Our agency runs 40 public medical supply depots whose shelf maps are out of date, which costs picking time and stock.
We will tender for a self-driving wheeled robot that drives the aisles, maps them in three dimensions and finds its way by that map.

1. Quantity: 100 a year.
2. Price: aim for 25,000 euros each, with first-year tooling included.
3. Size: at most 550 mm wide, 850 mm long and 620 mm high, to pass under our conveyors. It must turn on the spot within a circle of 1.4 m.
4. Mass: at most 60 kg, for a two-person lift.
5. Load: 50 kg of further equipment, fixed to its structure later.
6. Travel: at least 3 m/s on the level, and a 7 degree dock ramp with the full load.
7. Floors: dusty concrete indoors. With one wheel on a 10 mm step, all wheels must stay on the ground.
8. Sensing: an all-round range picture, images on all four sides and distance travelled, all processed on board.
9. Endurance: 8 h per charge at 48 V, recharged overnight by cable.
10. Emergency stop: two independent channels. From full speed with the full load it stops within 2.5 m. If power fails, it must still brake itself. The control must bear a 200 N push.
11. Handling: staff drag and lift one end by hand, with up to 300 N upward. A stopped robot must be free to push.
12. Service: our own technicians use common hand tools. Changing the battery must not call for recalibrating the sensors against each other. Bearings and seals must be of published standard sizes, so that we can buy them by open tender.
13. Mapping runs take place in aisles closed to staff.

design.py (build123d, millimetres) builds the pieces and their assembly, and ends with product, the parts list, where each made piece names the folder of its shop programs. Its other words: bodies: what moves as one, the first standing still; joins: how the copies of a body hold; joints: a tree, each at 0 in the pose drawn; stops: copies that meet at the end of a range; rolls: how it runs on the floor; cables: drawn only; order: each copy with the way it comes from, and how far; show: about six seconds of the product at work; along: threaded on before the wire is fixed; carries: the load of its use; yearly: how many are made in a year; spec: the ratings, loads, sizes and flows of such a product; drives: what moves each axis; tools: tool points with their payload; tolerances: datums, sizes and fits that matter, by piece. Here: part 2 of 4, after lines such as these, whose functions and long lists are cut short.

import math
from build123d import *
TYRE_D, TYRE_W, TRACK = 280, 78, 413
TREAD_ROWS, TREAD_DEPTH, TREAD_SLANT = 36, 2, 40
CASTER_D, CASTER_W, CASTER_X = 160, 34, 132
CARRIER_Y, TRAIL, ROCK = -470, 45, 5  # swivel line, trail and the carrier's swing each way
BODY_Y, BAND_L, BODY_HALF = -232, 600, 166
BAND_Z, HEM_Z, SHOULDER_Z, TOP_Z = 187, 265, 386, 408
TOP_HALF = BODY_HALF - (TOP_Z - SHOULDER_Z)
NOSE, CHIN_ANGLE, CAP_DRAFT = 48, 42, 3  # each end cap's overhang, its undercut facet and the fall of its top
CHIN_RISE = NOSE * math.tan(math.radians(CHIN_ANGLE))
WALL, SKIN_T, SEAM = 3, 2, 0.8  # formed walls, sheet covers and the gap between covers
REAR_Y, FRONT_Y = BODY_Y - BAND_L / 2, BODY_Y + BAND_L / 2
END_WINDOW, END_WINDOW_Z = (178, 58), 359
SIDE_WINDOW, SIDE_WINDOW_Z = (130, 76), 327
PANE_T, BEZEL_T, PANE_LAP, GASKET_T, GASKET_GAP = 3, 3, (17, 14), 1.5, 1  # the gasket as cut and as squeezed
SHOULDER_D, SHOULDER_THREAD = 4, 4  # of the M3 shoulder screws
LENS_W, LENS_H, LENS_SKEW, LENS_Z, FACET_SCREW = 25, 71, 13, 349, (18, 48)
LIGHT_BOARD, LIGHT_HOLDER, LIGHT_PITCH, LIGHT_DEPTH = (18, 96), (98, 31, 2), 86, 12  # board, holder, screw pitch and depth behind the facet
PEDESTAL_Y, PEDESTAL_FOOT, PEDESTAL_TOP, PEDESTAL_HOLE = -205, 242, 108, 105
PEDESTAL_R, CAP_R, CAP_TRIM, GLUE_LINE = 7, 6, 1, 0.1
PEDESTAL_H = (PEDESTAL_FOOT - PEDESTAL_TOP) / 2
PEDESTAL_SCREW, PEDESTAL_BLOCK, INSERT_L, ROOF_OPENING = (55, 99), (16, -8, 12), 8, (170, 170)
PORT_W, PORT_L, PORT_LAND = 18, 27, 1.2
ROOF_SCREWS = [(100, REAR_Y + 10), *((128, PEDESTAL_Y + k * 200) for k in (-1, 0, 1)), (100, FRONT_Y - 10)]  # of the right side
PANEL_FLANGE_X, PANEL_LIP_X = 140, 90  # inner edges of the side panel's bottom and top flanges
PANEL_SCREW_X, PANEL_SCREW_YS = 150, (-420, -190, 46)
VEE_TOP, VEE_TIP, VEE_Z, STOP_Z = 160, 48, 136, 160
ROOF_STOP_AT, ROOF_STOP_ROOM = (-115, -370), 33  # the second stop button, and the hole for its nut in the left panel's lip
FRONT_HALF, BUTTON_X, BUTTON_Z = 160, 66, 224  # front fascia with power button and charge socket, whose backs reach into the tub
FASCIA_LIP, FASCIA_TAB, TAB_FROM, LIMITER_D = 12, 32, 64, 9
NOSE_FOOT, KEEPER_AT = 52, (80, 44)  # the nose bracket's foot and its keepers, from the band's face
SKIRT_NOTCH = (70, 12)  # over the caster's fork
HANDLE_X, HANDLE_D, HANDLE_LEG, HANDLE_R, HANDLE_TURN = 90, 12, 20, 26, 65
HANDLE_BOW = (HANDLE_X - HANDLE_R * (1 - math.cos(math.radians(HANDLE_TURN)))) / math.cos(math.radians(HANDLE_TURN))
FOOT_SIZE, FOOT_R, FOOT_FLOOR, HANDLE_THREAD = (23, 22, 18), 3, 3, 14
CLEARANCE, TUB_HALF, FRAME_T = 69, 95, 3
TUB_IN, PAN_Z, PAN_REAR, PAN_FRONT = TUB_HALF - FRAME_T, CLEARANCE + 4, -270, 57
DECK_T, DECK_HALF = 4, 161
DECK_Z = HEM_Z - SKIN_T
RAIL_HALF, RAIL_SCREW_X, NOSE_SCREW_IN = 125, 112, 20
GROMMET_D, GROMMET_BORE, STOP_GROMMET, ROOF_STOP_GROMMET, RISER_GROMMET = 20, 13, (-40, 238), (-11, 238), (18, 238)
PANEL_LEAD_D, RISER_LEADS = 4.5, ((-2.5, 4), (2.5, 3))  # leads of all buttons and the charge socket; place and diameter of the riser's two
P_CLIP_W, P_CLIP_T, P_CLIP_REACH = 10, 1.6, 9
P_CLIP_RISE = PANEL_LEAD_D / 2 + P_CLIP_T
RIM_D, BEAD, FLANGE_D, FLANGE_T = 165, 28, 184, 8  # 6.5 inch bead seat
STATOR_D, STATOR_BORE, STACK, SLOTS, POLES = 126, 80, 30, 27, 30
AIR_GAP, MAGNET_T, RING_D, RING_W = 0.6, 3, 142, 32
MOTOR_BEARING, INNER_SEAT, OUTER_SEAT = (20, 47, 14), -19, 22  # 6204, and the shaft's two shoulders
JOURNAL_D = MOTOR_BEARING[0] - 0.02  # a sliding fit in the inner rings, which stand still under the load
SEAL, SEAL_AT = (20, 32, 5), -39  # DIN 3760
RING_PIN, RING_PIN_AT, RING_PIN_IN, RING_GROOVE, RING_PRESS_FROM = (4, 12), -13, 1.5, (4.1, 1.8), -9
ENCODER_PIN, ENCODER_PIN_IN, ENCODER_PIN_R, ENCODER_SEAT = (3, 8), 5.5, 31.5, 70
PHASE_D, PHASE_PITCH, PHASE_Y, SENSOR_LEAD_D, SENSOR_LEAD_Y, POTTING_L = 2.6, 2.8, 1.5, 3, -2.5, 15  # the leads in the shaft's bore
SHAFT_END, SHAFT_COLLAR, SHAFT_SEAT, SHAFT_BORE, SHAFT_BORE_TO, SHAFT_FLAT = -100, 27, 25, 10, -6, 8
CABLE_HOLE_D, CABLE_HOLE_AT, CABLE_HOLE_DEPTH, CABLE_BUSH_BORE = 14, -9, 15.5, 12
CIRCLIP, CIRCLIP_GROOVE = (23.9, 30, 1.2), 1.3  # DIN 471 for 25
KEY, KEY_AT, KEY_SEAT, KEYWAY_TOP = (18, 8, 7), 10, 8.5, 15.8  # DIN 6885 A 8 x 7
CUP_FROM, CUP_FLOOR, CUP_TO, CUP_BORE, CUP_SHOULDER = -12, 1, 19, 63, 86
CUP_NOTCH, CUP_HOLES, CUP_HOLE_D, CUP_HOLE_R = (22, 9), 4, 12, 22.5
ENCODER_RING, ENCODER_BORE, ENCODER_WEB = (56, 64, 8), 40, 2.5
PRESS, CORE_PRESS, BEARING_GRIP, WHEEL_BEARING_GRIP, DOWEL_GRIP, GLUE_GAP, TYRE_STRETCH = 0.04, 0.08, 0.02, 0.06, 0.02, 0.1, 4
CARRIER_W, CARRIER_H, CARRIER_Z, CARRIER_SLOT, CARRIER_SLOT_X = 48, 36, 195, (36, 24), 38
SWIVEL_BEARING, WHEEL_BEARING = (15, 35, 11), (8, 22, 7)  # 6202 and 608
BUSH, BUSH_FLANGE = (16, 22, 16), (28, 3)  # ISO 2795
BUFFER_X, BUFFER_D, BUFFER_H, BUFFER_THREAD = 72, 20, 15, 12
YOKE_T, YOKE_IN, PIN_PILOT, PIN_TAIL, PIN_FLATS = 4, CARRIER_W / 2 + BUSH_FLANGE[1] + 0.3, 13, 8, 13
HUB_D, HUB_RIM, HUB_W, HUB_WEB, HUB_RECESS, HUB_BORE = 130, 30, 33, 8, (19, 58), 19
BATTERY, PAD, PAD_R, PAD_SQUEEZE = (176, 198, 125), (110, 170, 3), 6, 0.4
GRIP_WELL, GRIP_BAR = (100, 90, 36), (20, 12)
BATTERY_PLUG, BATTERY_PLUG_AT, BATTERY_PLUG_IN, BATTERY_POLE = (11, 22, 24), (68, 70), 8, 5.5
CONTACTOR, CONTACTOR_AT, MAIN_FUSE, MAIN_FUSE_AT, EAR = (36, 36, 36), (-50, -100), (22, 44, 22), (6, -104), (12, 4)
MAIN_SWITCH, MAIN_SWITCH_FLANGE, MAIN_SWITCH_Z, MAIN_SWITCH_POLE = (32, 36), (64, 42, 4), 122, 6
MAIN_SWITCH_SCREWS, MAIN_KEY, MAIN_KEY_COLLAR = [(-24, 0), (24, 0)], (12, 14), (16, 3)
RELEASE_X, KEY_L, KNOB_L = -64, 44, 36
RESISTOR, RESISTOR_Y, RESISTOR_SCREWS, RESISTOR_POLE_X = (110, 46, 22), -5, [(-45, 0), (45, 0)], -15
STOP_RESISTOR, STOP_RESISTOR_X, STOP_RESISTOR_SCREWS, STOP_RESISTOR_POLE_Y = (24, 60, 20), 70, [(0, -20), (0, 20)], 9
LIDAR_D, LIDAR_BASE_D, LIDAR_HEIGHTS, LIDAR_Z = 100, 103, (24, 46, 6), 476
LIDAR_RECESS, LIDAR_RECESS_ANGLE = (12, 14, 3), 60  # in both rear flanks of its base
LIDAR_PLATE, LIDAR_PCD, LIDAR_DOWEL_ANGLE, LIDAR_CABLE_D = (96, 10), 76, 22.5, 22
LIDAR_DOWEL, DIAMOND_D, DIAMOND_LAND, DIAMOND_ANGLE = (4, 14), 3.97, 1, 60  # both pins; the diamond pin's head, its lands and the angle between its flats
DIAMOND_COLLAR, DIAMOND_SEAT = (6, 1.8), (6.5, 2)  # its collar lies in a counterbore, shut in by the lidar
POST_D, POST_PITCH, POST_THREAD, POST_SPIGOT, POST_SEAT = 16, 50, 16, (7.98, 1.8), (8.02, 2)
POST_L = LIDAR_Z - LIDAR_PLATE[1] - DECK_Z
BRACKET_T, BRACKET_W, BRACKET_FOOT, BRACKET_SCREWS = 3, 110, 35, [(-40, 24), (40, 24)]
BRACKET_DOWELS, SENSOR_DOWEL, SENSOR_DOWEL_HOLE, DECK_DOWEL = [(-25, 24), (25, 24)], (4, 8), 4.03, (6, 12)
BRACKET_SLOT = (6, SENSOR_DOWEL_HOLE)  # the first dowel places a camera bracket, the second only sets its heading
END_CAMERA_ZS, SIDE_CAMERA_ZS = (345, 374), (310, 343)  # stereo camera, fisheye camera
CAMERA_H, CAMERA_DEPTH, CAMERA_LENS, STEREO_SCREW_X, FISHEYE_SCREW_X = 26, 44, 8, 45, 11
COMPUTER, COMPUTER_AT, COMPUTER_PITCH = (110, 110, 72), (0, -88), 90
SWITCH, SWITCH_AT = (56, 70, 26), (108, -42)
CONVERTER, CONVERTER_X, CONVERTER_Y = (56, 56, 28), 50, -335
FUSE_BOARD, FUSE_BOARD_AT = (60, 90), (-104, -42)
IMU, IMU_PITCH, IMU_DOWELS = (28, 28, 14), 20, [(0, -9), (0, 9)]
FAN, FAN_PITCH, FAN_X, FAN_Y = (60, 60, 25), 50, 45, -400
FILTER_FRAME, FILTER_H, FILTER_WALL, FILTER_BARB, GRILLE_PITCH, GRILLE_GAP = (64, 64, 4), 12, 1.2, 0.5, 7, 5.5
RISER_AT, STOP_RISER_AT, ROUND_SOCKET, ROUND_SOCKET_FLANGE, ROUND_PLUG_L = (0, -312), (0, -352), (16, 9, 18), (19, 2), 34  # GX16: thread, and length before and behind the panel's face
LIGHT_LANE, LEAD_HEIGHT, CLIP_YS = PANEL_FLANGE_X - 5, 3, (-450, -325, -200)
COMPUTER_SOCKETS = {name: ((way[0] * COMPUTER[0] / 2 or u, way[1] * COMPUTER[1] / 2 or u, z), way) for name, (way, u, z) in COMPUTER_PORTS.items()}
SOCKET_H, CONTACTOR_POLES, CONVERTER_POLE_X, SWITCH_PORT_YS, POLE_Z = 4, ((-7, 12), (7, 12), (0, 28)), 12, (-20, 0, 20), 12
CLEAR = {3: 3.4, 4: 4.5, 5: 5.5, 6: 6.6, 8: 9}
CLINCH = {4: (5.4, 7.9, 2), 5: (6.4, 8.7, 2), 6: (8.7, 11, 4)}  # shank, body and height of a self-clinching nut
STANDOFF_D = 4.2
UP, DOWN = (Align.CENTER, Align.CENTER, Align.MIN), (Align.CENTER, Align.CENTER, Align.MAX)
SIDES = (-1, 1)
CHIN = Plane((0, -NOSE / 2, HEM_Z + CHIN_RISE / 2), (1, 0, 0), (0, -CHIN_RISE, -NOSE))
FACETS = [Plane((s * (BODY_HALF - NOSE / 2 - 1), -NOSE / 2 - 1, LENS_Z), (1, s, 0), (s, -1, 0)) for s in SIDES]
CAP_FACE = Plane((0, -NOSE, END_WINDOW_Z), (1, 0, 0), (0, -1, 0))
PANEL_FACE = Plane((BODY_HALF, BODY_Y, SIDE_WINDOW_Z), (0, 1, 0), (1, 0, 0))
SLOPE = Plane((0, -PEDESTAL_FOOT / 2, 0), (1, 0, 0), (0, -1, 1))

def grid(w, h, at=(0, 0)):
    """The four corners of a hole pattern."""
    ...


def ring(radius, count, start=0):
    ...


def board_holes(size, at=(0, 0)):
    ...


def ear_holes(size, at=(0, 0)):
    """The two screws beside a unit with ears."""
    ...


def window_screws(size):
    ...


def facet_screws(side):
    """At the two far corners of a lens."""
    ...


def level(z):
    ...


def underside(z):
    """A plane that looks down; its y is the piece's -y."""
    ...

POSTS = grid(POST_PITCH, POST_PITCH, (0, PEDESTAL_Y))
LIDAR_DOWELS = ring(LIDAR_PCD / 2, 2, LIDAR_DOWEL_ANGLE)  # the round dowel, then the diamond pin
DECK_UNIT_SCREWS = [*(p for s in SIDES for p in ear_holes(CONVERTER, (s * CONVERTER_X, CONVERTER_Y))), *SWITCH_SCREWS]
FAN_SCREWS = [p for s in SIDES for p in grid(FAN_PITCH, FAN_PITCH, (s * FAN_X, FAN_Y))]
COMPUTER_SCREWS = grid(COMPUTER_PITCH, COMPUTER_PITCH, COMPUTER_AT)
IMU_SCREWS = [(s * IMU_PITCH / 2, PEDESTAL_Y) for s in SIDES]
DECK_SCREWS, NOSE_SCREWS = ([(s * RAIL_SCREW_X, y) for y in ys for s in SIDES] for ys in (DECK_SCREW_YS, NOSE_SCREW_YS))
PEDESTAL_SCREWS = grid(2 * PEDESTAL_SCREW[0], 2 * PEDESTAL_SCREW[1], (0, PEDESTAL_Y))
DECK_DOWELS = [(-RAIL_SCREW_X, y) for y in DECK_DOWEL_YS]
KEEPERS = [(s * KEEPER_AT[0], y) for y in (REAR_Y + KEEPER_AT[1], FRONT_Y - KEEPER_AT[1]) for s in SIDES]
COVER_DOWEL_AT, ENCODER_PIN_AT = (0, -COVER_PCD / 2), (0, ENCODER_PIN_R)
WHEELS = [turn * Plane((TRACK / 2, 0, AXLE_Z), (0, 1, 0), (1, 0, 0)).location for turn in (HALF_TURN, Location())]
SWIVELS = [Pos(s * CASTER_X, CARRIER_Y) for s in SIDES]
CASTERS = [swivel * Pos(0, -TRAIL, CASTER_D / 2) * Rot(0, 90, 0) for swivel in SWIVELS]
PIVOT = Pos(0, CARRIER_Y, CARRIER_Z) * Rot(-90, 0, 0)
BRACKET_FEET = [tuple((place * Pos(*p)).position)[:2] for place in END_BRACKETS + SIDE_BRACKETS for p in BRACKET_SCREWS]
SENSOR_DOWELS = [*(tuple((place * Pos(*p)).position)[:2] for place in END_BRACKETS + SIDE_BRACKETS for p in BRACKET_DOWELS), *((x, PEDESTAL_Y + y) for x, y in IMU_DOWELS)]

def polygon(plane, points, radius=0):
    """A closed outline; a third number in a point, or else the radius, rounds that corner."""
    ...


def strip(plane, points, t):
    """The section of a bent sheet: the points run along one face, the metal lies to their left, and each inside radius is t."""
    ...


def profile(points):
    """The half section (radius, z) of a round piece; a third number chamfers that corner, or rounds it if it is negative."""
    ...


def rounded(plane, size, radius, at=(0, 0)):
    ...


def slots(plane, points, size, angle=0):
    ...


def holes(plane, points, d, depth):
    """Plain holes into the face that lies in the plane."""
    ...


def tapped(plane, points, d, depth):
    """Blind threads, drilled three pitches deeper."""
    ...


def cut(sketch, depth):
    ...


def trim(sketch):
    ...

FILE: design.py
# Sensor deck


def make_deck():
    """The datum of all sensors: dowels and the posts' seats place them on it, and two dowels place it on the frame."""
    top = level(DECK_T)
    with BuildPart() as deck:
        extrude(rounded(Plane.XY, (2 * DECK_HALF, BAND_L - 10), 5, (0, BODY_Y)), DECK_T)
        holes(top, NOSE_SCREWS, CLEAR[6], DECK_T)
        holes(top, DECK_SCREWS, CLINCH[6][0], DECK_T)
        holes(top, [(s * PANEL_SCREW_X, y) for s in SIDES for y in PANEL_SCREW_YS] + COMPUTER_SCREWS + FAN_SCREWS, CLEAR[4], DECK_T)
        holes(top, POSTS, CLEAR[5], DECK_T)
        holes(top, POSTS, *POST_SEAT)
        holes(top, IMU_SCREWS, CLEAR[3], DECK_T)
        holes(top, BRACKET_FEET + DECK_UNIT_SCREWS, 4, DECK_T)
        holes(top, KEEPERS, 3, DECK_T)
        holes(top, SENSOR_DOWELS, SENSOR_DOWEL[0] - DOWEL_GRIP, DECK_T)
        holes(top, DECK_DOWELS, DECK_DOWEL[0] - DOWEL_GRIP, DECK_T)
        holes(top, board_holes(FUSE_BOARD, FUSE_BOARD_AT), STANDOFF_D, DECK_T)
        holes(top, [RISER_AT, STOP_RISER_AT], ROUND_SOCKET[0] + 0.3, DECK_T)
        for k, length in zip(range(-2, 3), (32, 50, 54, 50, 32)):  # air inlet under each fan
            cut(slots(top, [(s * FAN_X + 11 * k, FAN_Y) for s in SIDES], (length, 7), 90), DECK_T)
        cut(slots(top, [(12 * k, -7) for k in range(-5, 6)], (36, 7), 90), DECK_T)  # air outlet over the drive boards
    return deck.part


def make_lidar_post():
    """The origin lies in its lower shoulder."""
    r, pilot, high = POST_D / 2, POST_SPIGOT[0] / 2, POST_SPIGOT[1]
    with BuildPart() as post:
        revolve(profile([(0, -high), (pilot, -high, 0.3), (pilot, 0), (r, 0, 0.5), (r, POST_L, 0.5), (pilot, POST_L), (pilot, POST_L + high, 0.3), (0, POST_L + high)]), Axis.Z)
        for face in (level(POST_L + high), underside(-high)):
            tapped(face, [(0, 0)], 5, POST_THREAD)
    return post.part


def make_lidar_plate():
    with BuildPart() as plate:
        Cylinder(LIDAR_PLATE[0] / 2, LIDAR_PLATE[1], align=DOWN)
        with GridLocations(POST_PITCH, POST_PITCH, 2, 2):
            CounterBoreHole(CLEAR[5] / 2, 5, 5.5)
        holes(underside(-LIDAR_PLATE[1]), grid(POST_PITCH, POST_PITCH), *POST_SEAT)
        holes(Plane.XY, ring(LIDAR_PCD / 2, 4), CLEAR[4], LIDAR_PLATE[1])
        holes(Plane.XY, LIDAR_DOWELS, LIDAR_DOWEL[0] - DOWEL_GRIP, LIDAR_PLATE[1])
        holes(Plane.XY, LIDAR_DOWELS[1:], *DIAMOND_SEAT)
        holes(Plane.XY, [(0, 0)], LIDAR_CABLE_D, LIDAR_PLATE[1])
    return plate.part


def camera_bracket(heights):
    """An angle for a stereo camera and a fisheye camera, which look toward -y."""
    stereo, fisheye = (z - DECK_Z for z in heights)
    top, half = fisheye + CAMERA_H / 2, BRACKET_W / 2
    with BuildPart() as bracket:
        extrude(strip(Plane.YZ, [(0, top), (0, 0), (BRACKET_FOOT, 0)], BRACKET_T), half, both=True)
        trim(polygon(Plane.XZ, [(-half, 0), (half, 0), (half, stereo + 12, 5), (22, top, 5), (-22, top, 5), (-half, stereo + 12, 5)]))
        holes(Plane.XZ, [p for s in SIDES for p in ((s * STEREO_SCREW_X, stereo), (s * FISHEYE_SCREW_X, fisheye))], CLEAR[3], BRACKET_T)
        holes(Plane.XZ, [(0, stereo), (0, fisheye)], 11, BRACKET_T)
        holes(level(BRACKET_T), BRACKET_SCREWS, CLEAR[4], BRACKET_T)
        holes(level(BRACKET_T), BRACKET_DOWELS[:1], SENSOR_DOWEL_HOLE, BRACKET_T)
        cut(slots(level(BRACKET_T), BRACKET_DOWELS[1:], BRACKET_SLOT), BRACKET_T)
    return bracket.part


def make_end_bracket():
    return camera_bracket(END_CAMERA_ZS)


def make_side_bracket():
    return camera_bracket(SIDE_CAMERA_ZS)


# Black band


def fascia(half, lower_edge, openings):
    """An end of the band, which hangs on the deck's rim; it looks toward -y."""
    tab = [(half, FASCIA_LIP), (RAIL_HALF + 10, FASCIA_LIP, 1), (RAIL_HALF + 10, FASCIA_TAB, 3), (TAB_FROM, FASCIA_TAB, 3), (TAB_FROM, FASCIA_LIP, 1)]
    with BuildPart() as sheet:
        extrude(strip(Plane.YZ, [(FASCIA_TAB, HEM_Z), (0, HEM_Z), (0, VEE_Z)], SKIN_T), half, both=True)
        trim(polygon(Plane.XY, [(-half, 0), (half, 0), *tab, *((-p[0], *p[1:]) for p in tab[::-1])]))
        trim(polygon(Plane.XZ, [(half, HEM_Z), (-half, HEM_Z), (-half, BAND_Z, 3), *lower_edge, (half, BAND_Z, 3)]))
        holes(level(HEM_Z), [(s * RAIL_SCREW_X, NOSE_SCREW_IN) for s in SIDES], CLEAR[6], SKIN_T)
        for spot, d in openings:
            holes(Plane.XZ, [spot], d, SKIN_T)
    return sheet.part


def make_rear_fascia():
    vee = [(-VEE_TOP / 2, BAND_Z, 10), (-VEE_TIP / 2, VEE_Z, 10), (VEE_TIP / 2, VEE_Z, 10), (VEE_TOP / 2, BAND_Z, 10)]
    return fascia(BODY_HALF, vee, [((0, STOP_Z), 22.3)])  # IEC 60947-5-1 hole for the stop button


def make_front_fascia():
    return fascia(FRONT_HALF, [], [((-BUTTON_X, BUTTON_Z), 22.3), ((BUTTON_X, BUTTON_Z), 16.3)])  # IEC 60947-5-1 button and GX16 socket


def make_right_skirt():
    """Side of the band; it ends at the drive wheel, and only its flange runs on. Its notch lets the fork swivel with the buffer squeezed flat."""
    rear, start, arch, front = REAR_Y + SKIN_T + SEAM, REAR_Y + FASCIA_LIP + SEAM, -100, FRONT_Y - FASCIA_LIP - SEAM
    below_bend, step_z, half, rise = HEM_Z - 3 * SKIN_T, BAND_Z + 26, SKIRT_NOTCH[0] / 2, SKIRT_NOTCH[1]
    notch = [(CARRIER_Y + y, BAND_Z + z, 6) for y, z in ((-half - rise, 0), (-half, rise), (half, rise), (half + rise, 0))]
    with BuildPart() as skirt:
        extrude(strip(Plane.XZ.offset(-front), [(BODY_HALF, BAND_Z), (BODY_HALF, HEM_Z), (PANEL_FLANGE_X, HEM_Z)], SKIN_T), front - rear, dir=(0, -1, 0))
        trim(polygon(Plane.XY, [(PANEL_FLANGE_X, rear), (BODY_HALF, rear), (BODY_HALF, arch), (DECK_HALF - 1, arch), (DECK_HALF - 1, front), (PANEL_FLANGE_X, front)]))
        trim(polygon(Plane.YZ, [(front, HEM_Z), (start, HEM_Z), (start, below_bend, 1), (rear, below_bend), (rear, BAND_Z, 3), *notch, (PAN_REAR - 5, BAND_Z, 8), (PAN_REAR + 12, step_z, 8),
                                (arch - 35, step_z, 15), (arch, HEM_Z - 16, 5), (arch, below_bend), (front, below_bend)]))
        holes(level(HEM_Z), [(PANEL_SCREW_X, y) for y in PANEL_SCREW_YS], CLEAR[4], SKIN_T)
    return skirt.part


def make_left_skirt():
    with BuildPart() as skirt:
        add(make_right_skirt())
        mirror(about=Plane.YZ, mode=Mode.REPLACE)
    return skirt.part


# White shell


def make_right_panel():
    with BuildPart() as panel:
        section = [(PANEL_FLANGE_X, HEM_Z), (BODY_HALF, HEM_Z), (BODY_HALF, SHOULDER_Z), (TOP_HALF, TOP_Z), (PANEL_LIP_X, TOP_Z)]
        extrude(strip(Plane.XZ.offset(-BODY_Y), section, SKIN_T), BAND_L / 2 - SEAM, both=True)
        cut(rounded(PANEL_FACE, SIDE_WINDOW, 4), SKIN_T)
        holes(PANEL_FACE, window_screws(SIDE_WINDOW), CLEAR[SHOULDER_D], SKIN_T)
        holes(level(TOP_Z), ROOF_SCREWS, CLINCH[4][0], SKIN_T)
        holes(level(HEM_Z + SKIN_T), [(PANEL_SCREW_X, y) for y in PANEL_SCREW_YS], CLINCH[4][0], SKIN_T)
    return panel.part


def make_left_panel():
    with BuildPart() as panel:
        add(make_right_panel())
        mirror(about=Plane.YZ, mode=Mode.REPLACE)
        holes(level(TOP_Z), [ROOF_STOP_AT], ROOF_STOP_ROOM, SKIN_T)  # the roof lifts off with its stop button
    return panel.part


def cap_skin(inset):
    """The faceted body of an end cap, or the room inside it; it runs on past the trim line."""
    past, face = 20, BODY_HALF - NOSE
    wide, low, top = BODY_HALF + past, HEM_Z - past * CHIN_RISE / NOSE, TOP_Z + SKIN_T
    views = [(Plane.XY, [(-face, -NOSE), (face, -NOSE), (wide, past), (-wide, past)]), (Plane.YZ, [(past, low), (past, top + past), (-NOSE, top + past), (-NOSE, HEM_Z + CHIN_RISE)])]
    with BuildPart() as skin:
        with BuildSketch(Plane.XZ.offset(-past)):
            Polygon((-wide, low), (wide, low), (wide, SHOULDER_Z - past), (TOP_HALF - SKIN_T, top), (SKIN_T - TOP_HALF, top), (-wide, SHOULDER_Z - past), align=None)
            offset(amount=past * math.tan(math.radians(CAP_DRAFT)) - CAP_R, kind=Kind.INTERSECTION)
        extrude(amount=past + NOSE, taper=CAP_DRAFT)  # top and shoulders have draft
        for plane, points in views:
            with BuildSketch(plane):
                Polygon(*points, align=None)
                offset(amount=-CAP_R, kind=Kind.INTERSECTION)
            extrude(amount=1000, both=True, mode=Mode.INTERSECT)
        offset(amount=CAP_R - inset)
    return skin.part


def lens_outline(plane, side, margin):
    """A parallelogram that falls toward the robot's flank."""
    w, h, skew = LENS_W / 2 + margin, LENS_H / 2 + margin * math.hypot(1, LENS_SKEW / LENS_W), side * LENS_SKEW / LENS_W
    return polygon(plane, [(-w, -h + w * skew), (w, -h - w * skew), (w, h - w * skew), (-w, h + w * skew)], 2)


def make_end_cap():
    """Nose or tail of the shell, with its window and two lens openings."""
    with BuildPart() as cap:
        add(cap_skin(0))
        add(cap_skin(WALL), mode=Mode.SUBTRACT)
        split(bisect_by=Plane.XZ)
        split(bisect_by=level(HEM_Z + CAP_TRIM))
        cut(rounded(CAP_FACE, END_WINDOW, 4), WALL)
        holes(CAP_FACE, window_screws(END_WINDOW), CLEAR[SHOULDER_D], WALL)
        holes(CHIN, [(s * HANDLE_X, 0) for s in SIDES], LIMITER_D, WALL)
        for s, facet in zip(SIDES, FACETS):
            cut(lens_outline(facet, s, 0.2), WALL)
            holes(facet, facet_screws(s), CLEAR[3], WALL + 1)
    return cap.part


def make_light_holder():
    """Screwed behind a facet by its two ears: a seat for the lens, and two bosses for the light board."""
    screws, ears, (length, width, t) = [(0, s * LIGHT_PITCH / 2) for s in SIDES], facet_screws(1), LIGHT_HOLDER
    with BuildPart() as holder:
        with BuildSketch():
            SlotOverall(length, width, rotation=90)
            for s, ear in zip(SIDES, ears):
                SlotArc(Edge.make_line((0, s * (length - width) / 2), ear), 9)
        extrude(amount=-t)
        cut(rounded(Plane.XY, (LENS_W - 4, LENS_H - 3), 3), t)
        with Locations(*screws, *ears):
            Cylinder(3.5, LIGHT_DEPTH - WALL, align=DOWN)
        holes(Plane.XY, screws + ears, 2.3, LIGHT_DEPTH - WALL)
    return holder.part


def make_mirrored_light_holder():
    with BuildPart() as holder:
        add(make_light_holder())
        mirror(about=Plane.YZ, mode=Mode.REPLACE)
    return holder.part


def make_nose_bracket():
    """Lies against the cap's undercut facet, and leads the handle's load into the frame. Its feet slide under the keepers' heads, so the cap stays when its screws are out."""
    t, half, leg, slope = FRAME_T, RAIL_HALF - 3, 50, math.radians(CHIN_ANGLE)
    heel = WALL / math.sin(slope)
    with BuildPart() as bracket:
        extrude(strip(Plane.YZ, [(heel - leg * math.cos(slope), HEM_Z + leg * math.sin(slope)), (heel, HEM_Z), (NOSE_FOOT, HEM_Z)], t), half, both=True)
        cut(rounded(CHIN, (2 * TAB_FROM, 80), 3, (0, -62)), 40)  # room for the camera bracket
        holes(CHIN.offset(-WALL), [(s * HANDLE_X, 0) for s in SIDES], CLEAR[6], t)
        holes(level(HEM_Z + t), [(s * RAIL_SCREW_X, NOSE_SCREW_IN) for s in SIDES], CLINCH[6][0], t)
        cut(slots(level(HEM_Z + t), [(s * KEEPER_AT[0], NOSE_FOOT) for s in SIDES], (2 * (NOSE_FOOT - KEEPER_AT[1]) + 6, SHOULDER_D + 1), 90), t)
    return bracket.part


def make_roof():
    with BuildPart() as roof:
        extrude(rounded(Plane.XY, (2 * (TOP_HALF - SKIN_T), BAND_L - 2 * SEAM), 1, (0, BODY_Y)), SKIN_T)
        cut(rounded(Plane.XY, ROOF_OPENING, 12, (0, PEDESTAL_Y)), SKIN_T)
        holes(level(SKIN_T), PEDESTAL_SCREWS, CLEAR[5], SKIN_T)  # wide, so that the pedestal can be centred on the lidar
        holes(level(SKIN_T), [(s * x, y) for s in SIDES for x, y in ROOF_SCREWS], CLEAR[4], SKIN_T)
        holes(level(SKIN_T), [ROOF_STOP_AT], 22.3, SKIN_T)
    return roof.part


def frustum(inset):
    """The pedestal's body, or the room inside it; it runs on below the trim line."""
    with BuildPart() as body:
        for z in (-2 * PEDESTAL_R, PEDESTAL_H - PEDESTAL_R):
            with BuildSketch(level(z)):
                side = PEDESTAL_FOOT - 2 * z - 2 * PEDESTAL_R * math.sqrt(2)
                Rectangle(side, side)
        loft(ruled=True)
        offset(amount=PEDESTAL_R - inset)
    return body.part


def port_outline(plane, margin, start):
    half = PORT_W / 2 + margin
    return polygon(plane, [(-half, start, 2), (half, start, 2), (half, PORT_L + margin, half - 0.5), (-half, PORT_L + margin, half - 0.5)])


def make_pedestal():
    with BuildPart() as pedestal:
        add(frustum(0))
        add(frustum(WALL), mode=Mode.SUBTRACT)
        split(bisect_by=Plane.XY)
        holes(level(PEDESTAL_H), [(0, 0)], PEDESTAL_HOLE, 3 * WALL)
        cut(port_outline(SLOPE, 0, -WALL), WALL)
    return pedestal.part


def make_pedestal_block():
    """Bonded under the pedestal's slope, with an insert for a screw through the roof; y points outward."""
    width, heel, toe = PEDESTAL_BLOCK
    high = PEDESTAL_FOOT / 2 - WALL * math.sqrt(2) - PEDESTAL_SCREW[1]
    with BuildPart() as block:
        extrude(polygon(Plane.YZ, [(heel, 0), (toe, 0), (toe, high - toe), (heel + 2, high - heel - 2), (heel, high - heel - 2)]), width / 2, both=True)
        holes(underside(0), [(0, 0)], 5, INSERT_L + 1)
    return block.part


def make_port_blank():
    """Shuts the pedestal's service port; z = 0 is its outer face."""
    with BuildPart() as blank:
        extrude(port_outline(Plane.XY, -0.3, PORT_LAND), -WALL)
        extrude(port_outline(level(-WALL), 3, WALL), -1.6)
        split(bisect_by=Plane((0, 0.3, 0), (1, 0, 0), (0, 1, 1)))  # level with the roof
    return blank.part


def pane(size):
    """Floats between gasket and bezel; open notches pass the screws' shoulders."""
    screws, notch = window_screws(size), (max(PANE_LAP), SHOULDER_D + 1)
    out = (notch[0] - notch[1]) / 2
    with BuildPart() as sheet:
        extrude(rounded(Plane.XY, [a + 2 * lap for a, lap in zip(size, PANE_LAP)], 6), -PANE_T)
        cut(slots(Plane.XY, [(x, y + math.copysign(out, y)) for x, y in screws if y], notch, 90), PANE_T)
        cut(slots(Plane.XY, [(x + math.copysign(out, x), y) for x, y in screws if not y], notch), PANE_T)
    return sheet.part


def window_frame(size, t, hole):
    with BuildPart() as sheet:
        extrude(rounded(Plane.XY, [a + 2 * lap for a, lap in zip(size, PANE_LAP)], 6), -t)
        cut(rounded(Plane.XY, [a + 2 for a in size], 5), t)
        holes(Plane.XY, window_screws(size), hole, t)
    return sheet.part


def make_end_window():
    return pane(END_WINDOW)


def make_side_window():
    return pane(SIDE_WINDOW)


def make_end_bezel():
    return window_frame(END_WINDOW, BEZEL_T, 3)


def make_side_bezel():
    return window_frame(SIDE_WINDOW, BEZEL_T, 3)


def make_end_gasket():
    return window_frame(END_WINDOW, GASKET_T, CLEAR[SHOULDER_D])


def make_side_gasket():
    return window_frame(SIDE_WINDOW, GASKET_T, CLEAR[SHOULDER_D])


def make_lens():
    """Opal; turned over, it fits the other corner."""
    with BuildPart() as lens:
        extrude(lens_outline(Plane.XY, 1, 0), PANE_T / 2, both=True)
    return lens.part

def make_handle_bar():
    """A bow in the XZ plane whose tapped ends stand on z = 0."""
    with BuildPart() as bar:
        with BuildLine(Plane.XZ) as path:
            run = Line((-HANDLE_X, 0), (-HANDLE_X, HANDLE_LEG))
            for radius, angle in ((HANDLE_R, HANDLE_TURN), (HANDLE_BOW, 180 - 2 * HANDLE_TURN), (HANDLE_R, HANDLE_TURN)):
                run = JernArc(run @ 1, run % 1, radius, -angle)
            Line(run @ 1, (HANDLE_X, 0))
        with BuildSketch():
            with Locations((-HANDLE_X, 0)):
                Circle(HANDLE_D / 2)
        sweep(path=path.line)
        tapped(underside(0), [(s * HANDLE_X, 0) for s in SIDES], 6, HANDLE_THREAD)
    return bar.part


def make_handle_foot():
    with BuildPart() as foot:
        extrude(rounded(Plane.XY, FOOT_SIZE, FOOT_R), FOOT_SIZE[2])
        chamfer(foot.edges().group_by(Axis.Z)[-1], 1)
        with Locations((0, 0, FOOT_SIZE[2])):
            CounterBoreHole(CLEAR[6] / 2, (HANDLE_D + 0.3) / 2, FOOT_SIZE[2] - FOOT_FLOOR)
    return foot.part


# Standard parts

KEY_SIZE = {3: 2.5, 4: 3, 5: 4, 6: 5, 8: 6}


def hexagon(plane, across_flats):
    with BuildSketch(plane) as outline:
        RegularPolygon(across_flats / 2, 6, major_radius=False)
    return outline.sketch


def cap_screw(d, length):
    """ISO 4762"""
    head = {3: 5.5, 4: 7, 5: 8.5, 6: 10, 8: 13}[d] / 2
    with BuildPart() as screw:
        revolve(profile([(0, -length), (d / 2, -length, 0.12 * d), (d / 2, 0), (head, 0), (head, d, 0.1 * d), (0, d)]), Axis.Z)
        extrude(hexagon(level(d), KEY_SIZE[d]), -0.55 * d, mode=Mode.SUBTRACT)
    return screw.part


def button_screw(d, length):
    """ISO 7380"""
    head, high, key = {3: (5.7, 1.65, 2), 4: (7.6, 2.2, 2.5), 5: (9.5, 2.75, 3), 6: (10.5, 3.3, 4), 8: (14, 4.4, 5)}[d]
    with BuildPart() as screw:
        revolve(profile([(0, -length), (d / 2, -length, 0.1 * d), (d / 2, 0), (head / 2, 0), (head / 2, 0.15 * high), (0.44 * head, 0.5 * high), (0.65 * key, high), (0, high)]), Axis.Z)
        extrude(hexagon(level(high), key), -0.6 * high, mode=Mode.SUBTRACT)
    return screw.part


def sunk_screw(d, length):
    """ISO 10642"""
    head = 1.12 * d
    with BuildPart() as screw:
        revolve(profile([(0, -length), (d / 2, -length, 0.1 * d), (d / 2, d / 2 - head), (head, 0), (0, 0)]), Axis.Z)
        extrude(hexagon(Plane.XY, 0.625 * d), -0.45 * d, mode=Mode.SUBTRACT)
    return screw.part


def shoulder_screw(length):
    """M3 with a low head; the shoulder seats on metal, so that what it passes is not clamped."""
    r, tip = SHOULDER_D / 2, -length - SHOULDER_THREAD
    with BuildPart() as screw:
        revolve(profile([(0, tip), (1.5, tip, 0.3), (1.5, -length), (r, -length), (r, 0), (3.5, 0), (3.5, 1.6, 0.6), (0, 1.6)]), Axis.Z)
        extrude(hexagon(level(1.6), 2), -2, mode=Mode.SUBTRACT)
    return screw.part


def tapping_screw(length):
    """2.9, with a pan head"""
    with BuildPart() as screw:
        revolve(profile([(0, -length), (0.3, -length), (1.45, 2.3 - length), (1.45, 0), (2.75, 0), (2.75, 2.4, 0.9), (0, 2.4)]), Axis.Z)
        with Locations(Pos(0, 0, 2.4), Pos(0, 0, 2.4) * Rot(0, 0, 90)):
            Box(3, 0.7, 1.4, align=DOWN, mode=Mode.SUBTRACT)
    return screw.part


def nut(d, flats, high, collar=0):
    """A hexagon nut; with a collar, ISO 10511"""
    with BuildPart() as body:
        extrude(hexagon(Plane.XY, flats), high)
        if collar:
            Cylinder(0.46 * flats, high + collar, align=UP)
        Hole(d / 2)
    return body.part


def tube(bore, outside, length, align=UP):
    with BuildPart() as body:
        Cylinder(outside / 2, length, align=align)
        Hole(bore / 2)
    return body.part


def clinch_nut(d):
    shank, body, high = CLINCH[d]
    with BuildPart() as part:
        revolve(profile([(d / 2, -0.9), (shank / 2, -0.9), (shank / 2, 0), (body / 2, 0), (body / 2, high), (d / 2, high)]), Axis.Z)
    return part.part


def dowel(d, length):
    with BuildPart() as pin:
        revolve(profile([(0, 0), (d / 2, 0, 0.1 * d), (d / 2, length, 0.1 * d), (0, length)]), Axis.Z)
    return pin.part


def make_diamond_pin():
    """Held by its flats, it is pressed in with its lands square to the line to the round dowel: it fixes the lidar's heading, and leaves the distance of the two holes free."""
    (d, length), collar, seat = LIDAR_DOWEL, DIAMOND_COLLAR[0] / 2, LIDAR_PLATE[1] - DIAMOND_SEAT[1]
    neck, slope = seat + DIAMOND_COLLAR[1], math.tan(math.radians(DIAMOND_ANGLE / 2))
    waist = (DIAMOND_LAND + math.sqrt(DIAMOND_D ** 2 - DIAMOND_LAND ** 2) * slope) / 2
    with BuildPart() as pin:
        revolve(profile([(0, 0), (d / 2, 0, 0.1 * d), (d / 2, seat), (collar, seat), (collar, neck), (DIAMOND_D / 2, neck), (DIAMOND_D / 2, length, 0.1 * d), (0, length)]), Axis.Z)
        with BuildSketch(level(neck)):
            Circle(d)
            Polygon((waist, 0), (0, waist / slope), (-waist, 0), (0, -waist / slope), align=None, mode=Mode.SUBTRACT)
        extrude(amount=length - neck, mode=Mode.SUBTRACT)
    return pin.part


def inner_ring(size):
    bore, outside, width = size
    return tube(bore, bore + 0.32 * (outside - bore), width)


def outer_ring(size):
    """The outer ring with balls and seals, which lie 0.3 below its faces."""
    bore, outside, width = size
    seal, land = (bore + 0.32 * (outside - bore)) / 2 + 0.05, (outside - 0.28 * (outside - bore)) / 2
    with BuildPart() as part:
        revolve(profile([(seal, 0.3), (land, 0.3), (land, 0), (outside / 2, 0, 0.3), (outside / 2, width, 0.3), (land, width), (land, width - 0.3), (seal, width - 0.3)]), Axis.Z)
    return part.part


def make_key():
    with BuildPart() as key:
        extrude(slots(Plane.XZ.offset(-KEY_SEAT), [(0, KEY_AT)], KEY[:2], 90), -KEY[2])
    return key.part


def make_circlip():
    with BuildPart() as clip:
        add(tube(*CIRCLIP))
        Box(3, CIRCLIP[1], 2 * CIRCLIP[2], align=(Align.CENTER, Align.MAX, Align.CENTER), mode=Mode.SUBTRACT)
    return clip.part


def make_cable_bush():
    """An open grommet; z = 0 is the underside of its flange."""
    bore, outside = CABLE_BUSH_BORE / 2, CABLE_HOLE_D / 2 + 0.2
    with BuildPart() as bush:
        revolve(profile([(bore, -7), (outside, -7, 0.5), (outside, 0), (outside + 1.3, 0), (outside + 1.3, 1.5, 0.4), (bore, 1.5, 0.6)]), Axis.Z)
    return bush.part


def make_seal():
    bore, outside, width = JOURNAL_D / 2, SEAL[1] / 2 + 0.1, SEAL[2]
    with BuildPart() as seal:
        revolve(profile([(bore + 1, 0), (outside, 0, 0.4), (outside, width), (outside - 1.5, width), (outside - 1.5, 1.5), (bore + 2, 1.5), (bore + 2, width - 1), (bore, width - 1), (bore, width - 2)]), Axis.Z)
    return seal.part


def make_lead_seal():
    """Silicone, cast round the four leads: it shuts the shaft's bore and takes their pull."""
    with BuildPart() as plug:
        Cylinder((SHAFT_BORE - 0.04) / 2, POTTING_L, align=UP)
        holes(level(POTTING_L), [(k * PHASE_PITCH, PHASE_Y) for k in (-1, 0, 1)], PHASE_D + 0.05, POTTING_L)
        holes(level(POTTING_L), [(0, SENSOR_LEAD_Y)], SENSOR_LEAD_D + 0.05, POTTING_L)
    return plug.part


def make_cable_clip():
    with BuildPart() as clip:
        extrude(rounded(Plane.XY, (8, 18), 1), 1)
        extrude(rounded(Plane.XZ, (6, 5.5), 1, (0, LEAD_HEIGHT + 0.25)), 4, both=True)
        holes(Plane.XZ.offset(4), [(0, LEAD_HEIGHT)], 3.4, 8)
    return clip.part


def make_bush():
    """z = 0 is the flange's underside."""
    bore, outside, flange = BUSH[0] / 2, (BUSH[1] + PRESS) / 2, BUSH_FLANGE[0] / 2
    with BuildPart() as bush:
        revolve(profile([(bore, BUSH_FLANGE[1] - BUSH[2], 0.3), (outside, BUSH_FLANGE[1] - BUSH[2], 0.5), (outside, 0), (flange, 0), (flange, BUSH_FLANGE[1]), (bore, BUSH_FLANGE[1], 0.5)]), Axis.Z)
    return bush.part


def make_buffer():
    with BuildPart() as buffer:
        Cylinder(BUFFER_D / 2, BUFFER_H, align=UP)
        Cylinder(3, BUFFER_THREAD - 2, align=DOWN)
    return buffer.part


def grommet(t):
    """For a wall from z = 0 to -t."""
    bore, groove, lip = GROMMET_BORE / 2, GROMMET_D / 2, GROMMET_D / 2 + 1
    with BuildPart() as part:
        revolve(profile([(bore, -t - 2, 0.6), (lip, -t - 2, 0.8), (lip, -t), (groove, -t), (groove, 0), (lip + 1, 0), (lip + 1, 2, 1), (bore, 2, 0.6)]), Axis.Z)
    return part.part


def strain_relief(t, leads):
    """A slit grommet, laid round leads that have their plugs on; the wall's hole squeezes it onto them."""
    with BuildPart() as part:
        add(grommet(t))
        with Locations((0, 0, 2)):
            Cylinder(GROMMET_BORE / 2 + 1, t + 4, align=DOWN)
        for x, d in leads:
            holes(level(2), [(x, 0)], d, t + 4)
    return part.part


def make_p_clip():
    """Its screw stands on the origin and draws the lined band shut round a lead that runs along y."""
    with BuildPart() as clip:
        with BuildSketch(Plane.XZ):
            with Locations((P_CLIP_REACH, P_CLIP_RISE)):
                Circle(P_CLIP_RISE)
            with Locations((P_CLIP_REACH, 0)):
                Rectangle(P_CLIP_REACH + P_CLIP_W / 2, P_CLIP_T, align=(Align.MAX, Align.MIN))
            with Locations((P_CLIP_REACH, P_CLIP_RISE)):
                Circle(PANEL_LEAD_D / 2, mode=Mode.SUBTRACT)
        extrude(amount=P_CLIP_W / 2, both=True)
        holes(level(P_CLIP_T), [(0, 0)], CLEAR[4], P_CLIP_T)
    return clip.part


# Bought units


def make_tyre():
    """Semi-pneumatic, with a closed air chamber and a herringbone tread."""
    r, half, bead, flange = TYRE_D / 2, TYRE_W / 2, (RIM_D - TYRE_STRETCH) / 2, FLANGE_D / 2 + 0.5
    widest = r - 36
    with BuildPart() as tyre:
        with BuildSketch(Plane.XZ):
            with BuildLine():
                Polyline((widest, -half), (flange + 3, 2 - half), (flange, 6 - half), (flange, -BEAD), (bead, -BEAD), (bead, BEAD), (flange, BEAD), (flange, half - 6), (flange + 3, half - 2), (widest, half))
                ThreePointArc((widest, half), (r, 0), (widest, -half))
            make_face()
            with Locations((widest + 5, 0)):
                Ellipse(17, 23, mode=Mode.SUBTRACT)
        revolve(axis=Axis.Z)
        crown = (half ** 2 + (r - widest) ** 2) / (2 * (r - widest))
        grooves = []
        for s in SIDES:
            spot = Rot(0, 0, s * 90 / TREAD_ROWS) * Pos(r - crown, 0, 0) * Rot(0, -s * 24, 0) * Pos(crown - 1.5 * TREAD_DEPTH, 0, 0) * Rot(s * TREAD_SLANT, 0, 0)
            grooves += [Rot(0, 0, k * 360 / TREAD_ROWS) * spot for k in range(TREAD_ROWS)]
        with Locations(*grooves):
            Box(10, 2.5, 40, align=(Align.MIN, Align.CENTER, Align.CENTER), mode=Mode.SUBTRACT)
    return tyre.part


def make_caster_hub():
    half, rim, seat, floor = HUB_W / 2, HUB_RIM / 2, (WHEEL_BEARING[1] - WHEEL_BEARING_GRIP) / 2, HUB_W / 2 - WHEEL_BEARING[2]
    side = [(HUB_D / 2, rim, 0.5), (HUB_RECESS[0], rim), (HUB_RECESS[0], half, 0.5), (seat, half, 0.4), (seat, floor), (HUB_BORE / 2, floor)]
    with BuildPart() as hub:
        revolve(profile(side + [(p[0], -p[1], *p[2:]) for p in side[::-1]]), Axis.Z)
        for s in SIDES:
            revolve(polygon(Plane.XZ, [(HUB_RECESS[0], s * rim), (HUB_RECESS[0], s * HUB_WEB / 2, 2), (HUB_RECESS[1], s * HUB_WEB / 2, 2), (HUB_RECESS[1], s * rim)]), Axis.Z, mode=Mode.SUBTRACT)
    return hub.part


def make_caster_tread():
    """Grey rubber on the hub."""
    hub, rim, half, r = HUB_D / 2, HUB_RIM / 2 - 0.5, CASTER_W / 2, CASTER_D / 2
    with BuildPart() as tread:
        revolve(polygon(Plane.XZ, [(hub, -rim), (hub + 3, -half, 2), (r, -half, 9), (r, half, 9), (hub + 3, half, 2), (hub, rim)]), Axis.Z)
    return tread.part


def make_stator():
    """Laminated teeth, their coils, and the terminal block of the three phases."""
    r, back = STATOR_D / 2, STATOR_BORE / 2 + 5
    with BuildPart() as stator:
        with BuildSketch():
            Circle(r)
            Circle(r - 2.5, mode=Mode.SUBTRACT)
            with PolarLocations(r, SLOTS, 180 / SLOTS):
                Rectangle(8, 2.5, mode=Mode.SUBTRACT)
            with PolarLocations((back + r - 2) / 2, SLOTS):
                Rectangle(r - back, 6)
            Circle(back)
            Circle(STATOR_BORE / 2, mode=Mode.SUBTRACT)
        extrude(amount=STACK / 2, both=True)
        with Locations((0, STATOR_BORE / 2 - 5, -STACK / 2)):
            Box(CUP_NOTCH[0] - 0.2, 7, STACK / 2 + CUP_FROM + CUP_NOTCH[1] - 0.5, align=(Align.CENTER, Align.MIN, Align.MIN))
        for k in range(SLOTS):
            extrude(rounded(Plane.YZ.rotated((0, 0, k * 360 / SLOTS)).offset(back + 1), (10, STACK + 11), 4), r - back - 4.5)
    return stator.part


def make_magnet_ring():
    """Its groove runs behind the middle of a north pole, where the steel carries no flux."""
    bore = STATOR_D / 2 + AIR_GAP
    with BuildPart() as rotor:
        with BuildSketch():
            Circle(bore + MAGNET_T)
            Circle(bore, mode=Mode.SUBTRACT)
            with PolarLocations(bore, POLES):
                Rectangle(3 * MAGNET_T, 1.5, mode=Mode.SUBTRACT)
        extrude(amount=RING_W / 2, both=True)
        revolve(profile([(bore + MAGNET_T, -RING_W / 2), ((RING_D + CORE_PRESS) / 2, -RING_W / 2), ((RING_D + CORE_PRESS) / 2, RING_W / 2, 0.8), (bore + MAGNET_T, RING_W / 2)]), Axis.Z)
        with Locations((0, RING_D / 2, 0)):
            Box(RING_GROOVE[0], 2 * RING_GROOVE[1], RING_W, mode=Mode.SUBTRACT)
    return rotor.part


def make_encoder_ring():
    """Its face has the fine track inside and the commutation track outside, magnetised from the notch that takes the cover's pin."""
    bore, outside, high = ENCODER_RING[0] / 2, ENCODER_RING[1] / 2, ENCODER_RING[2]
    with BuildPart() as encoder:
        revolve(profile([(bore, 0, 0.4), (outside, 0), (outside, high), (ENCODER_BORE / 2, high), (ENCODER_BORE / 2, high - ENCODER_WEB), (bore, high - ENCODER_WEB)]), Axis.Z)
        with Locations(ENCODER_PIN_AT):
            Box(ENCODER_PIN[0] + 0.1, ENCODER_PIN[0] + 0.4, ENCODER_PIN[1] - ENCODER_PIN_IN + 0.5, align=UP, mode=Mode.SUBTRACT)
    return encoder.part


def sockets(places, size=(10, 8, SOCKET_H)):
    """Keyed sockets that stand on a unit's faces: each is a point and the way that it looks."""
    for spot, way in places:
        with Locations(Plane(spot, (0, 0, 1) if not way[2] else (1, 0, 0), way).location):
            Box(size[1], size[0], size[2], align=UP)
            with Locations((0, 0, size[2])):
                Box(size[1] - 2, size[0] - 2, 1.5, align=DOWN, mode=Mode.SUBTRACT)
            with Locations((size[1] / 2, 0, 0)):
                Box(1.6, 2, size[2], align=UP)


def eared_case(size, along_y=False):
    """A case with two ears for M4 screws."""
    across = size[1] if along_y else size[0]
    with BuildPart() as case:
        extrude(rounded(Plane.XY, size, 3), size[2])
        chamfer(case.edges().group_by(Axis.Z)[-1], 1)
        plane = Plane.XY.rotated((0, 0, 90 * along_y))
        extrude(rounded(plane, (across + 2 * EAR[0], EAR[0] + 2), 3), EAR[1])
        holes(plane.offset(EAR[1]), ear_holes((across,)), CLEAR[4], EAR[1])
    return case.part


def plug_outline(plane, margin):
    """Two cut corners key the battery's plug."""
    w, l = (a / 2 + margin for a in BATTERY_PLUG[:2])
    return polygon(plane, [(-w, l), (-w, 3 - l), (3 - w, -l), (w - 3, -l), (w, 3 - l), (w, l)])


def make_battery():
    """The grip is sunk over the cells, above their centre of mass; the socket looks up."""
    top = level(BATTERY[2])
    with BuildPart() as pack:
        extrude(rounded(Plane.XY, BATTERY, 6), BATTERY[2])
        fillet(pack.edges().filter_by(Plane.XY), 3)
        extrude(rounded(top, GRIP_WELL, 10), -GRIP_WELL[2], mode=Mode.SUBTRACT)
        extrude(rounded(Plane.YZ, GRIP_BAR, 4, (0, BATTERY[2] - GRIP_BAR[1] / 2)), GRIP_WELL[0] / 2, both=True)
        extrude(plug_outline(top.shift_origin((*BATTERY_PLUG_AT, BATTERY[2])), 0), BATTERY_PLUG_IN, dir=(0, 0, -1), mode=Mode.SUBTRACT)
    return pack.part


def make_battery_plug():
    with BuildPart() as plug:
        extrude(plug_outline(Plane.XY, PRESS / 2), BATTERY_PLUG[2], dir=(0, 0, 1))
        holes(level(BATTERY_PLUG[2]), [(0, s * BATTERY_POLE) for s in SIDES], 4.5, BATTERY_PLUG[2])  # the leads with their contact sleeves
    return plug.part


def rotary_switch(terminals):
    """The wall's outer face lies at z = 0."""
    (d, length), (shaft, high) = MAIN_SWITCH, MAIN_KEY
    with BuildPart() as unit:
        revolve(profile([(0, -length), (d / 2, -length, 1), (d / 2, 0), (shaft, 0), (shaft, high, 1), (shaft / 2, high), (shaft / 2, 0), (0, 0)]), Axis.Z)
        extrude(rounded(Plane.XY, MAIN_SWITCH_FLANGE, 8), MAIN_SWITCH_FLANGE[2])
        holes(level(high), [(0, 0)], shaft, high)
        Cylinder(MAIN_KEY_COLLAR[0] / 2 + 0.1, MAIN_KEY_COLLAR[1] + 0.1, align=UP, mode=Mode.SUBTRACT)
        holes(level(MAIN_SWITCH_FLANGE[2]), MAIN_SWITCH_SCREWS, CLEAR[4], MAIN_SWITCH_FLANGE[2])
        sockets([((x, y, -length), (0, 0, -1)) for x, y in terminals])
    return unit.part


def switch_handle(length):
    shaft, high = MAIN_KEY
    with BuildPart() as key:
        Cylinder(shaft / 2 - 0.05, high + 2, align=UP)
        Cylinder(MAIN_KEY_COLLAR[0] / 2, MAIN_KEY_COLLAR[1], align=UP)
        extrude(slots(level(high + 2), [(0, 0)], (length, shaft), 90), high)
        chamfer(key.edges().group_by(Axis.Z)[-1], 1.5)
    return key.part


def make_main_switch_body():
    return rotary_switch([(s * MAIN_SWITCH_POLE, 0) for s in SIDES])


def make_main_switch_key():
    return switch_handle(KEY_L)


def make_brake_release_body():
    """One pole lies in each motor's braking loop."""
    return rotary_switch(grid(2 * MAIN_SWITCH_POLE, 2 * MAIN_SWITCH_POLE))


def make_brake_release_knob():
    return switch_handle(KNOB_L)


def make_brake_resistor():
    """Its base gives the heat to the tub's floor."""
    w, l, h = RESISTOR
    with BuildPart() as unit:
        extrude(rounded(Plane.XY, RESISTOR, 2), h)
        with Locations((0, 0, h)):
            with GridLocations(1, 8, 1, 5):
                Box(w, 4, 4, align=DOWN, mode=Mode.SUBTRACT)
        holes(underside(0), RESISTOR_SCREWS, 4, 10)
        sockets([((RESISTOR_POLE_X, -l / 2, POLE_Z), (0, -1, 0))])
    return unit.part


def make_stop_resistor():
    """Takes one motor's braking current when the bridge is off; its base gives the heat to the tub's floor."""
    w, l, h = STOP_RESISTOR
    with BuildPart() as unit:
        extrude(rounded(Plane.XY, STOP_RESISTOR, 2), h)
        chamfer(unit.edges().group_by(Axis.Z)[-1], 1)
        holes(underside(0), STOP_RESISTOR_SCREWS, 4, 10)
        sockets([((0, STOP_RESISTOR_POLE_Y, h), (0, 0, 1)), ((0, -l / 2, POLE_Z), (0, -1, 0))])
    return unit.part


def make_contactor():
    with BuildPart() as unit:
        add(eared_case(CONTACTOR))
        sockets([((x, -CONTACTOR[1] / 2, z), (0, -1, 0)) for x, z in CONTACTOR_POLES])
    return unit.part


def make_main_fuse():
    with BuildPart() as unit:
        add(eared_case(MAIN_FUSE))
        sockets([((0, s * MAIN_FUSE[1] / 2, POLE_Z), (0, s, 0)) for s in SIDES])
    return unit.part


def make_converter():
    with BuildPart() as unit:
        add(eared_case(CONVERTER))
        with Locations((0, 0, CONVERTER[2])):
            with GridLocations(7, 1, 7, 1):
                Box(4, CONVERTER[1], 6, align=DOWN, mode=Mode.SUBTRACT)
        sockets([((s * CONVERTER_POLE_X, CONVERTER[1] / 2, POLE_Z), (0, 1, 0)) for s in SIDES])
    return unit.part


def make_network_switch():
    with BuildPart() as unit:
        add(eared_case(SWITCH, along_y=True))
        sockets([((0, y, SWITCH[2]), (0, 0, 1)) for y in SWITCH_PORT_YS], (14, 12, SOCKET_H))
    return unit.part


def make_computer():
    """Stands on four tapped feet; its camera, network, CAN, antenna and supply sockets lie round its sides."""
    w, l, h = COMPUTER
    with BuildPart() as unit:
        extrude(rounded(level(6), COMPUTER, 10), h - 6)
        with GridLocations(COMPUTER_PITCH, COMPUTER_PITCH, 2, 2):
            Cylinder(5, 6, align=UP)
        holes(underside(0), grid(COMPUTER_PITCH, COMPUTER_PITCH), 4, 10)
        with Locations((0, 0, h)):
            with GridLocations(8, 1, 11, 1):
                Box(4.5, l - 20, 12, align=DOWN, mode=Mode.SUBTRACT)
        sockets(COMPUTER_SOCKETS.values())
    return unit.part


def make_imu():
    with BuildPart() as unit:
        extrude(rounded(Plane.XY, IMU, 3), IMU[2])
        holes(underside(0), [(s * IMU_PITCH / 2, 0) for s in SIDES], 3, 8)
        holes(underside(0), IMU_DOWELS, SENSOR_DOWEL_HOLE, 5)
        sockets([((0, IMU[1] / 2, 7), (0, 1, 0))])
    return unit.part


def make_fan():
    with BuildPart() as fan:
        extrude(rounded(Plane.XY, FAN, 4), FAN[2])
        Hole(FAN[0] / 2 - 1.5)
        holes(level(FAN[2]), grid(FAN_PITCH, FAN_PITCH), 4, FAN[2])
        Cylinder(13, FAN[2] - 2, align=UP)
        with PolarLocations(21, 4, 45):
            Box(18, 3, 3, align=UP)
        with Locations((0, 0, FAN[2] / 2 + 1)):
            with PolarLocations(18, 7):
                Box(16, 16, 1.2, rotation=(45, 0, 0))
    return fan.part


def make_filter_frame():
    """Screwed under the deck, it guards the fan while the filter is off; z points down."""
    w, l, t = FILTER_FRAME
    with BuildPart() as frame:
        extrude(rounded(Plane.XY, (w - 2, l - 2), 3), t / 2)
        extrude(rounded(level(t / 2), FILTER_FRAME, 4), t / 2)
        for columns, rows in ((8, 6), (6, 8)):
            with GridLocations(GRILLE_PITCH, GRILLE_PITCH, columns, rows):
                Box(GRILLE_GAP, GRILLE_GAP, t, align=UP, mode=Mode.SUBTRACT)
        holes(level(t), grid(FAN_PITCH, FAN_PITCH), CLEAR[4], t)
    return frame.part


def make_filter():
    """A washable mesh in a cover, which two barbs hold on the frame; it pulls off by hand from below."""
    w, l, t = FILTER_FRAME
    room, ledge = w / 2 + 0.2, t / 2
    with BuildPart() as cover:
        extrude(rounded(level(0.5), [2 * (room + FILTER_WALL)] * 2, 5.4), FILTER_H - 0.5)
        extrude(rounded(Plane.XY, [2 * room] * 2, 4.2), t, mode=Mode.SUBTRACT)
        extrude(rounded(level(t), FAN, 2), 3, mode=Mode.SUBTRACT)
        with GridLocations(GRILLE_PITCH, GRILLE_PITCH, 8, 8):
            Box(GRILLE_GAP, GRILLE_GAP, FILTER_H, align=UP, mode=Mode.SUBTRACT)  # the mesh
        for s in SIDES:
            extrude(polygon(Plane.XZ, [(s * room, 0.5), (s * (w / 2 - FILTER_BARB), ledge - 0.3), (s * (w / 2 - FILTER_BARB), ledge), (s * room, ledge)]), 8, both=True)
    return cover.part


def camera(width, lenses, screw_x):
    """Its back lies on z = 0 and it looks along +z."""
    with BuildPart() as unit:
        extrude(rounded(Plane.XY, (width, CAMERA_H), 6), CAMERA_DEPTH)
        with Locations(*((x, 0, CAMERA_DEPTH) for x in lenses)):
            Cylinder(9, CAMERA_LENS, align=UP)
        holes(level(CAMERA_DEPTH + CAMERA_LENS), [(x, 0) for x in lenses], 13, 1.5)
        holes(underside(0), [(s * screw_x, 0) for s in SIDES], 3, 8)
        Cylinder(4, 8, align=DOWN)  # coaxial socket
    return unit.part


def make_lidar_base():
    r, high = LIDAR_BASE_D / 2, LIDAR_HEIGHTS[0]
    with BuildPart() as base:
        revolve(profile([(0, -14), (8, -14), (8, 0), (r, 0, 0.5), (r, high, 1.5), (r - 5, high), (r - 5, 12), (6, 12), (6, 60), (0, 60)]), Axis.Z)
        holes(underside(0), ring(LIDAR_PCD / 2, 4), 4, 9)
        holes(underside(0), ring(LIDAR_PCD / 2, 2, -LIDAR_DOWEL_ANGLE), 4.02, 6)
        for s in SIDES:
            cut(rounded(Plane.XZ.rotated((0, 0, s * LIDAR_RECESS_ANGLE)).offset(r), (LIDAR_RECESS[0], 2 * LIDAR_RECESS[1]), 2), LIDAR_RECESS[2])
    return base.part


def make_lidar_rotor():
    with BuildPart() as rotor:
        revolve(profile([(6.05, 12.1), (15, 12.1), (15, 15), (30, 15), (30, 26), (6.05, 26)]), Axis.Z)
    return rotor.part


def make_lidar_optics():
    with BuildPart() as head:
        revolve(profile([(7, 26), (43, 26), (43, 66), (0, 66), (0, 61), (7, 61)]), Axis.Z)
        holes(Plane.XZ.offset(43), [(s * 14, 46) for s in SIDES], 24, 12)
    return head.part


def make_lidar_cap():
    with BuildPart() as cap:
        Cylinder(LIDAR_D / 2, LIDAR_HEIGHTS[2], align=UP)
        fillet(cap.edges().sort_by(Axis.Z)[-1], 2.5)
    return cap.part


def panel_unit(d, flange, length):
    """A switch with a threaded barrel, and a socket for its lead behind; the panel's face lies at z = 0."""
    with BuildPart() as unit:
        revolve(profile([(0, -length), (d / 2 - 1.5, -length), (d / 2 - 1.5, -14), (d / 2, -14, 0.5), (d / 2, 0), (flange[0] / 2, 0), (flange[0] / 2, flange[1], 0.8), (0, flange[1])]), Axis.Z)
        holes(level(flange[1]), [(0, 0)], d - 6, 1.5 if flange[1] < 5 else 12)
        sockets([((0, 0, -length), (0, 0, -1))])
    return unit.part


def make_round_socket():
    """GX16, with a key in its mouth; the panel's face lies at z = 0."""
    (d, front, back), (flange, t) = ROUND_SOCKET, ROUND_SOCKET_FLANGE
    with BuildPart() as unit:
        revolve(profile([(0, -back), (d / 2 - 1.5, -back), (d / 2 - 1.5, -14), (d / 2, -14, 0.5), (d / 2, 0), (flange / 2, 0), (flange / 2, t), (d / 2, t), (d / 2, front, 0.5),
                         (d / 2 - 2, front, 0.5), (d / 2 - 2, t), (0, t)]), Axis.Z)
        with Locations((d / 2 - 2, 0, t)):
            Box(2, 2, front - t - 1, align=UP)
        sockets([((0, 0, -back), (0, 0, -1))])
    return unit.part


def make_round_plug():
    """GX16, with its coupling ring screwed home."""
    (d, front, _), (flange, t) = ROUND_SOCKET, ROUND_SOCKET_FLANGE
    with BuildPart() as plug:
        revolve(profile([(0, t + 1), (d / 2 - 2.1, t + 1, 0.5), (d / 2 - 2.1, front), (d / 2, front), (d / 2, t + 1), (flange / 2, t + 1, 0.5), (flange / 2, front + 5, 0.5),
                         (d / 2 - 0.5, front + 5), (d / 2 - 0.5, ROUND_PLUG_L, 1), (0, ROUND_PLUG_L)]), Axis.Z)
        with Locations((d / 2 - 2, 0, t)):
            Box(2.4, 2.2, front - t, align=UP, mode=Mode.SUBTRACT)
    return plug.part


def make_stop_head():
    with BuildPart() as head:
        revolve(polygon(Plane.XZ, [(0, 0), (7.95, 0), (7.95, 12), (15, 12, 1), (15, 20, 3), (0, 22)]), Axis.Z)
    return head.part


def make_antenna():
    with BuildPart() as patch:
        extrude(rounded(Plane.XY, (40, 14), 2), -1.5)
    return patch.part


def at(places, points, z=0, turn=Location()):
    """Each point of a pattern on each of the places."""
    return [place * Pos(x, y, z) * turn for place in places for x, y in points]


if __name__ == "__main__":
    ROBOT = [Location()]
    motor_seats = [wheel * Pos(0, 0, z) for wheel in WHEELS for z in (INNER_SEAT - MOTOR_BEARING[2], OUTER_SEAT)]
    swivel_seats = [swivel * Pos(0, 0, CARRIER_Z + z) for swivel in SWIVELS for z in (-CARRIER_H / 2, CARRIER_H / 2 - SWIVEL_BEARING[2])]
    wheel_seats = [caster * Pos(0, 0, z) for caster in CASTERS for z in (-HUB_W / 2, HUB_W / 2 - WHEEL_BEARING[2])]
    nut_seats = [PIVOT * Pos(0, 0, YOKE_IN + YOKE_T), *(swivel * Pos(0, 0, CARRIER_Z + CARRIER_H / 2) for swivel in SWIVELS)]
    stop_hole, roof_stop_hole, riser_hole = (Pos(x, PAN_REAR, z) * Rot(90, 0, 0) for x, z in (STOP_GROMMET, ROOF_STOP_GROMMET, RISER_GROMMET))
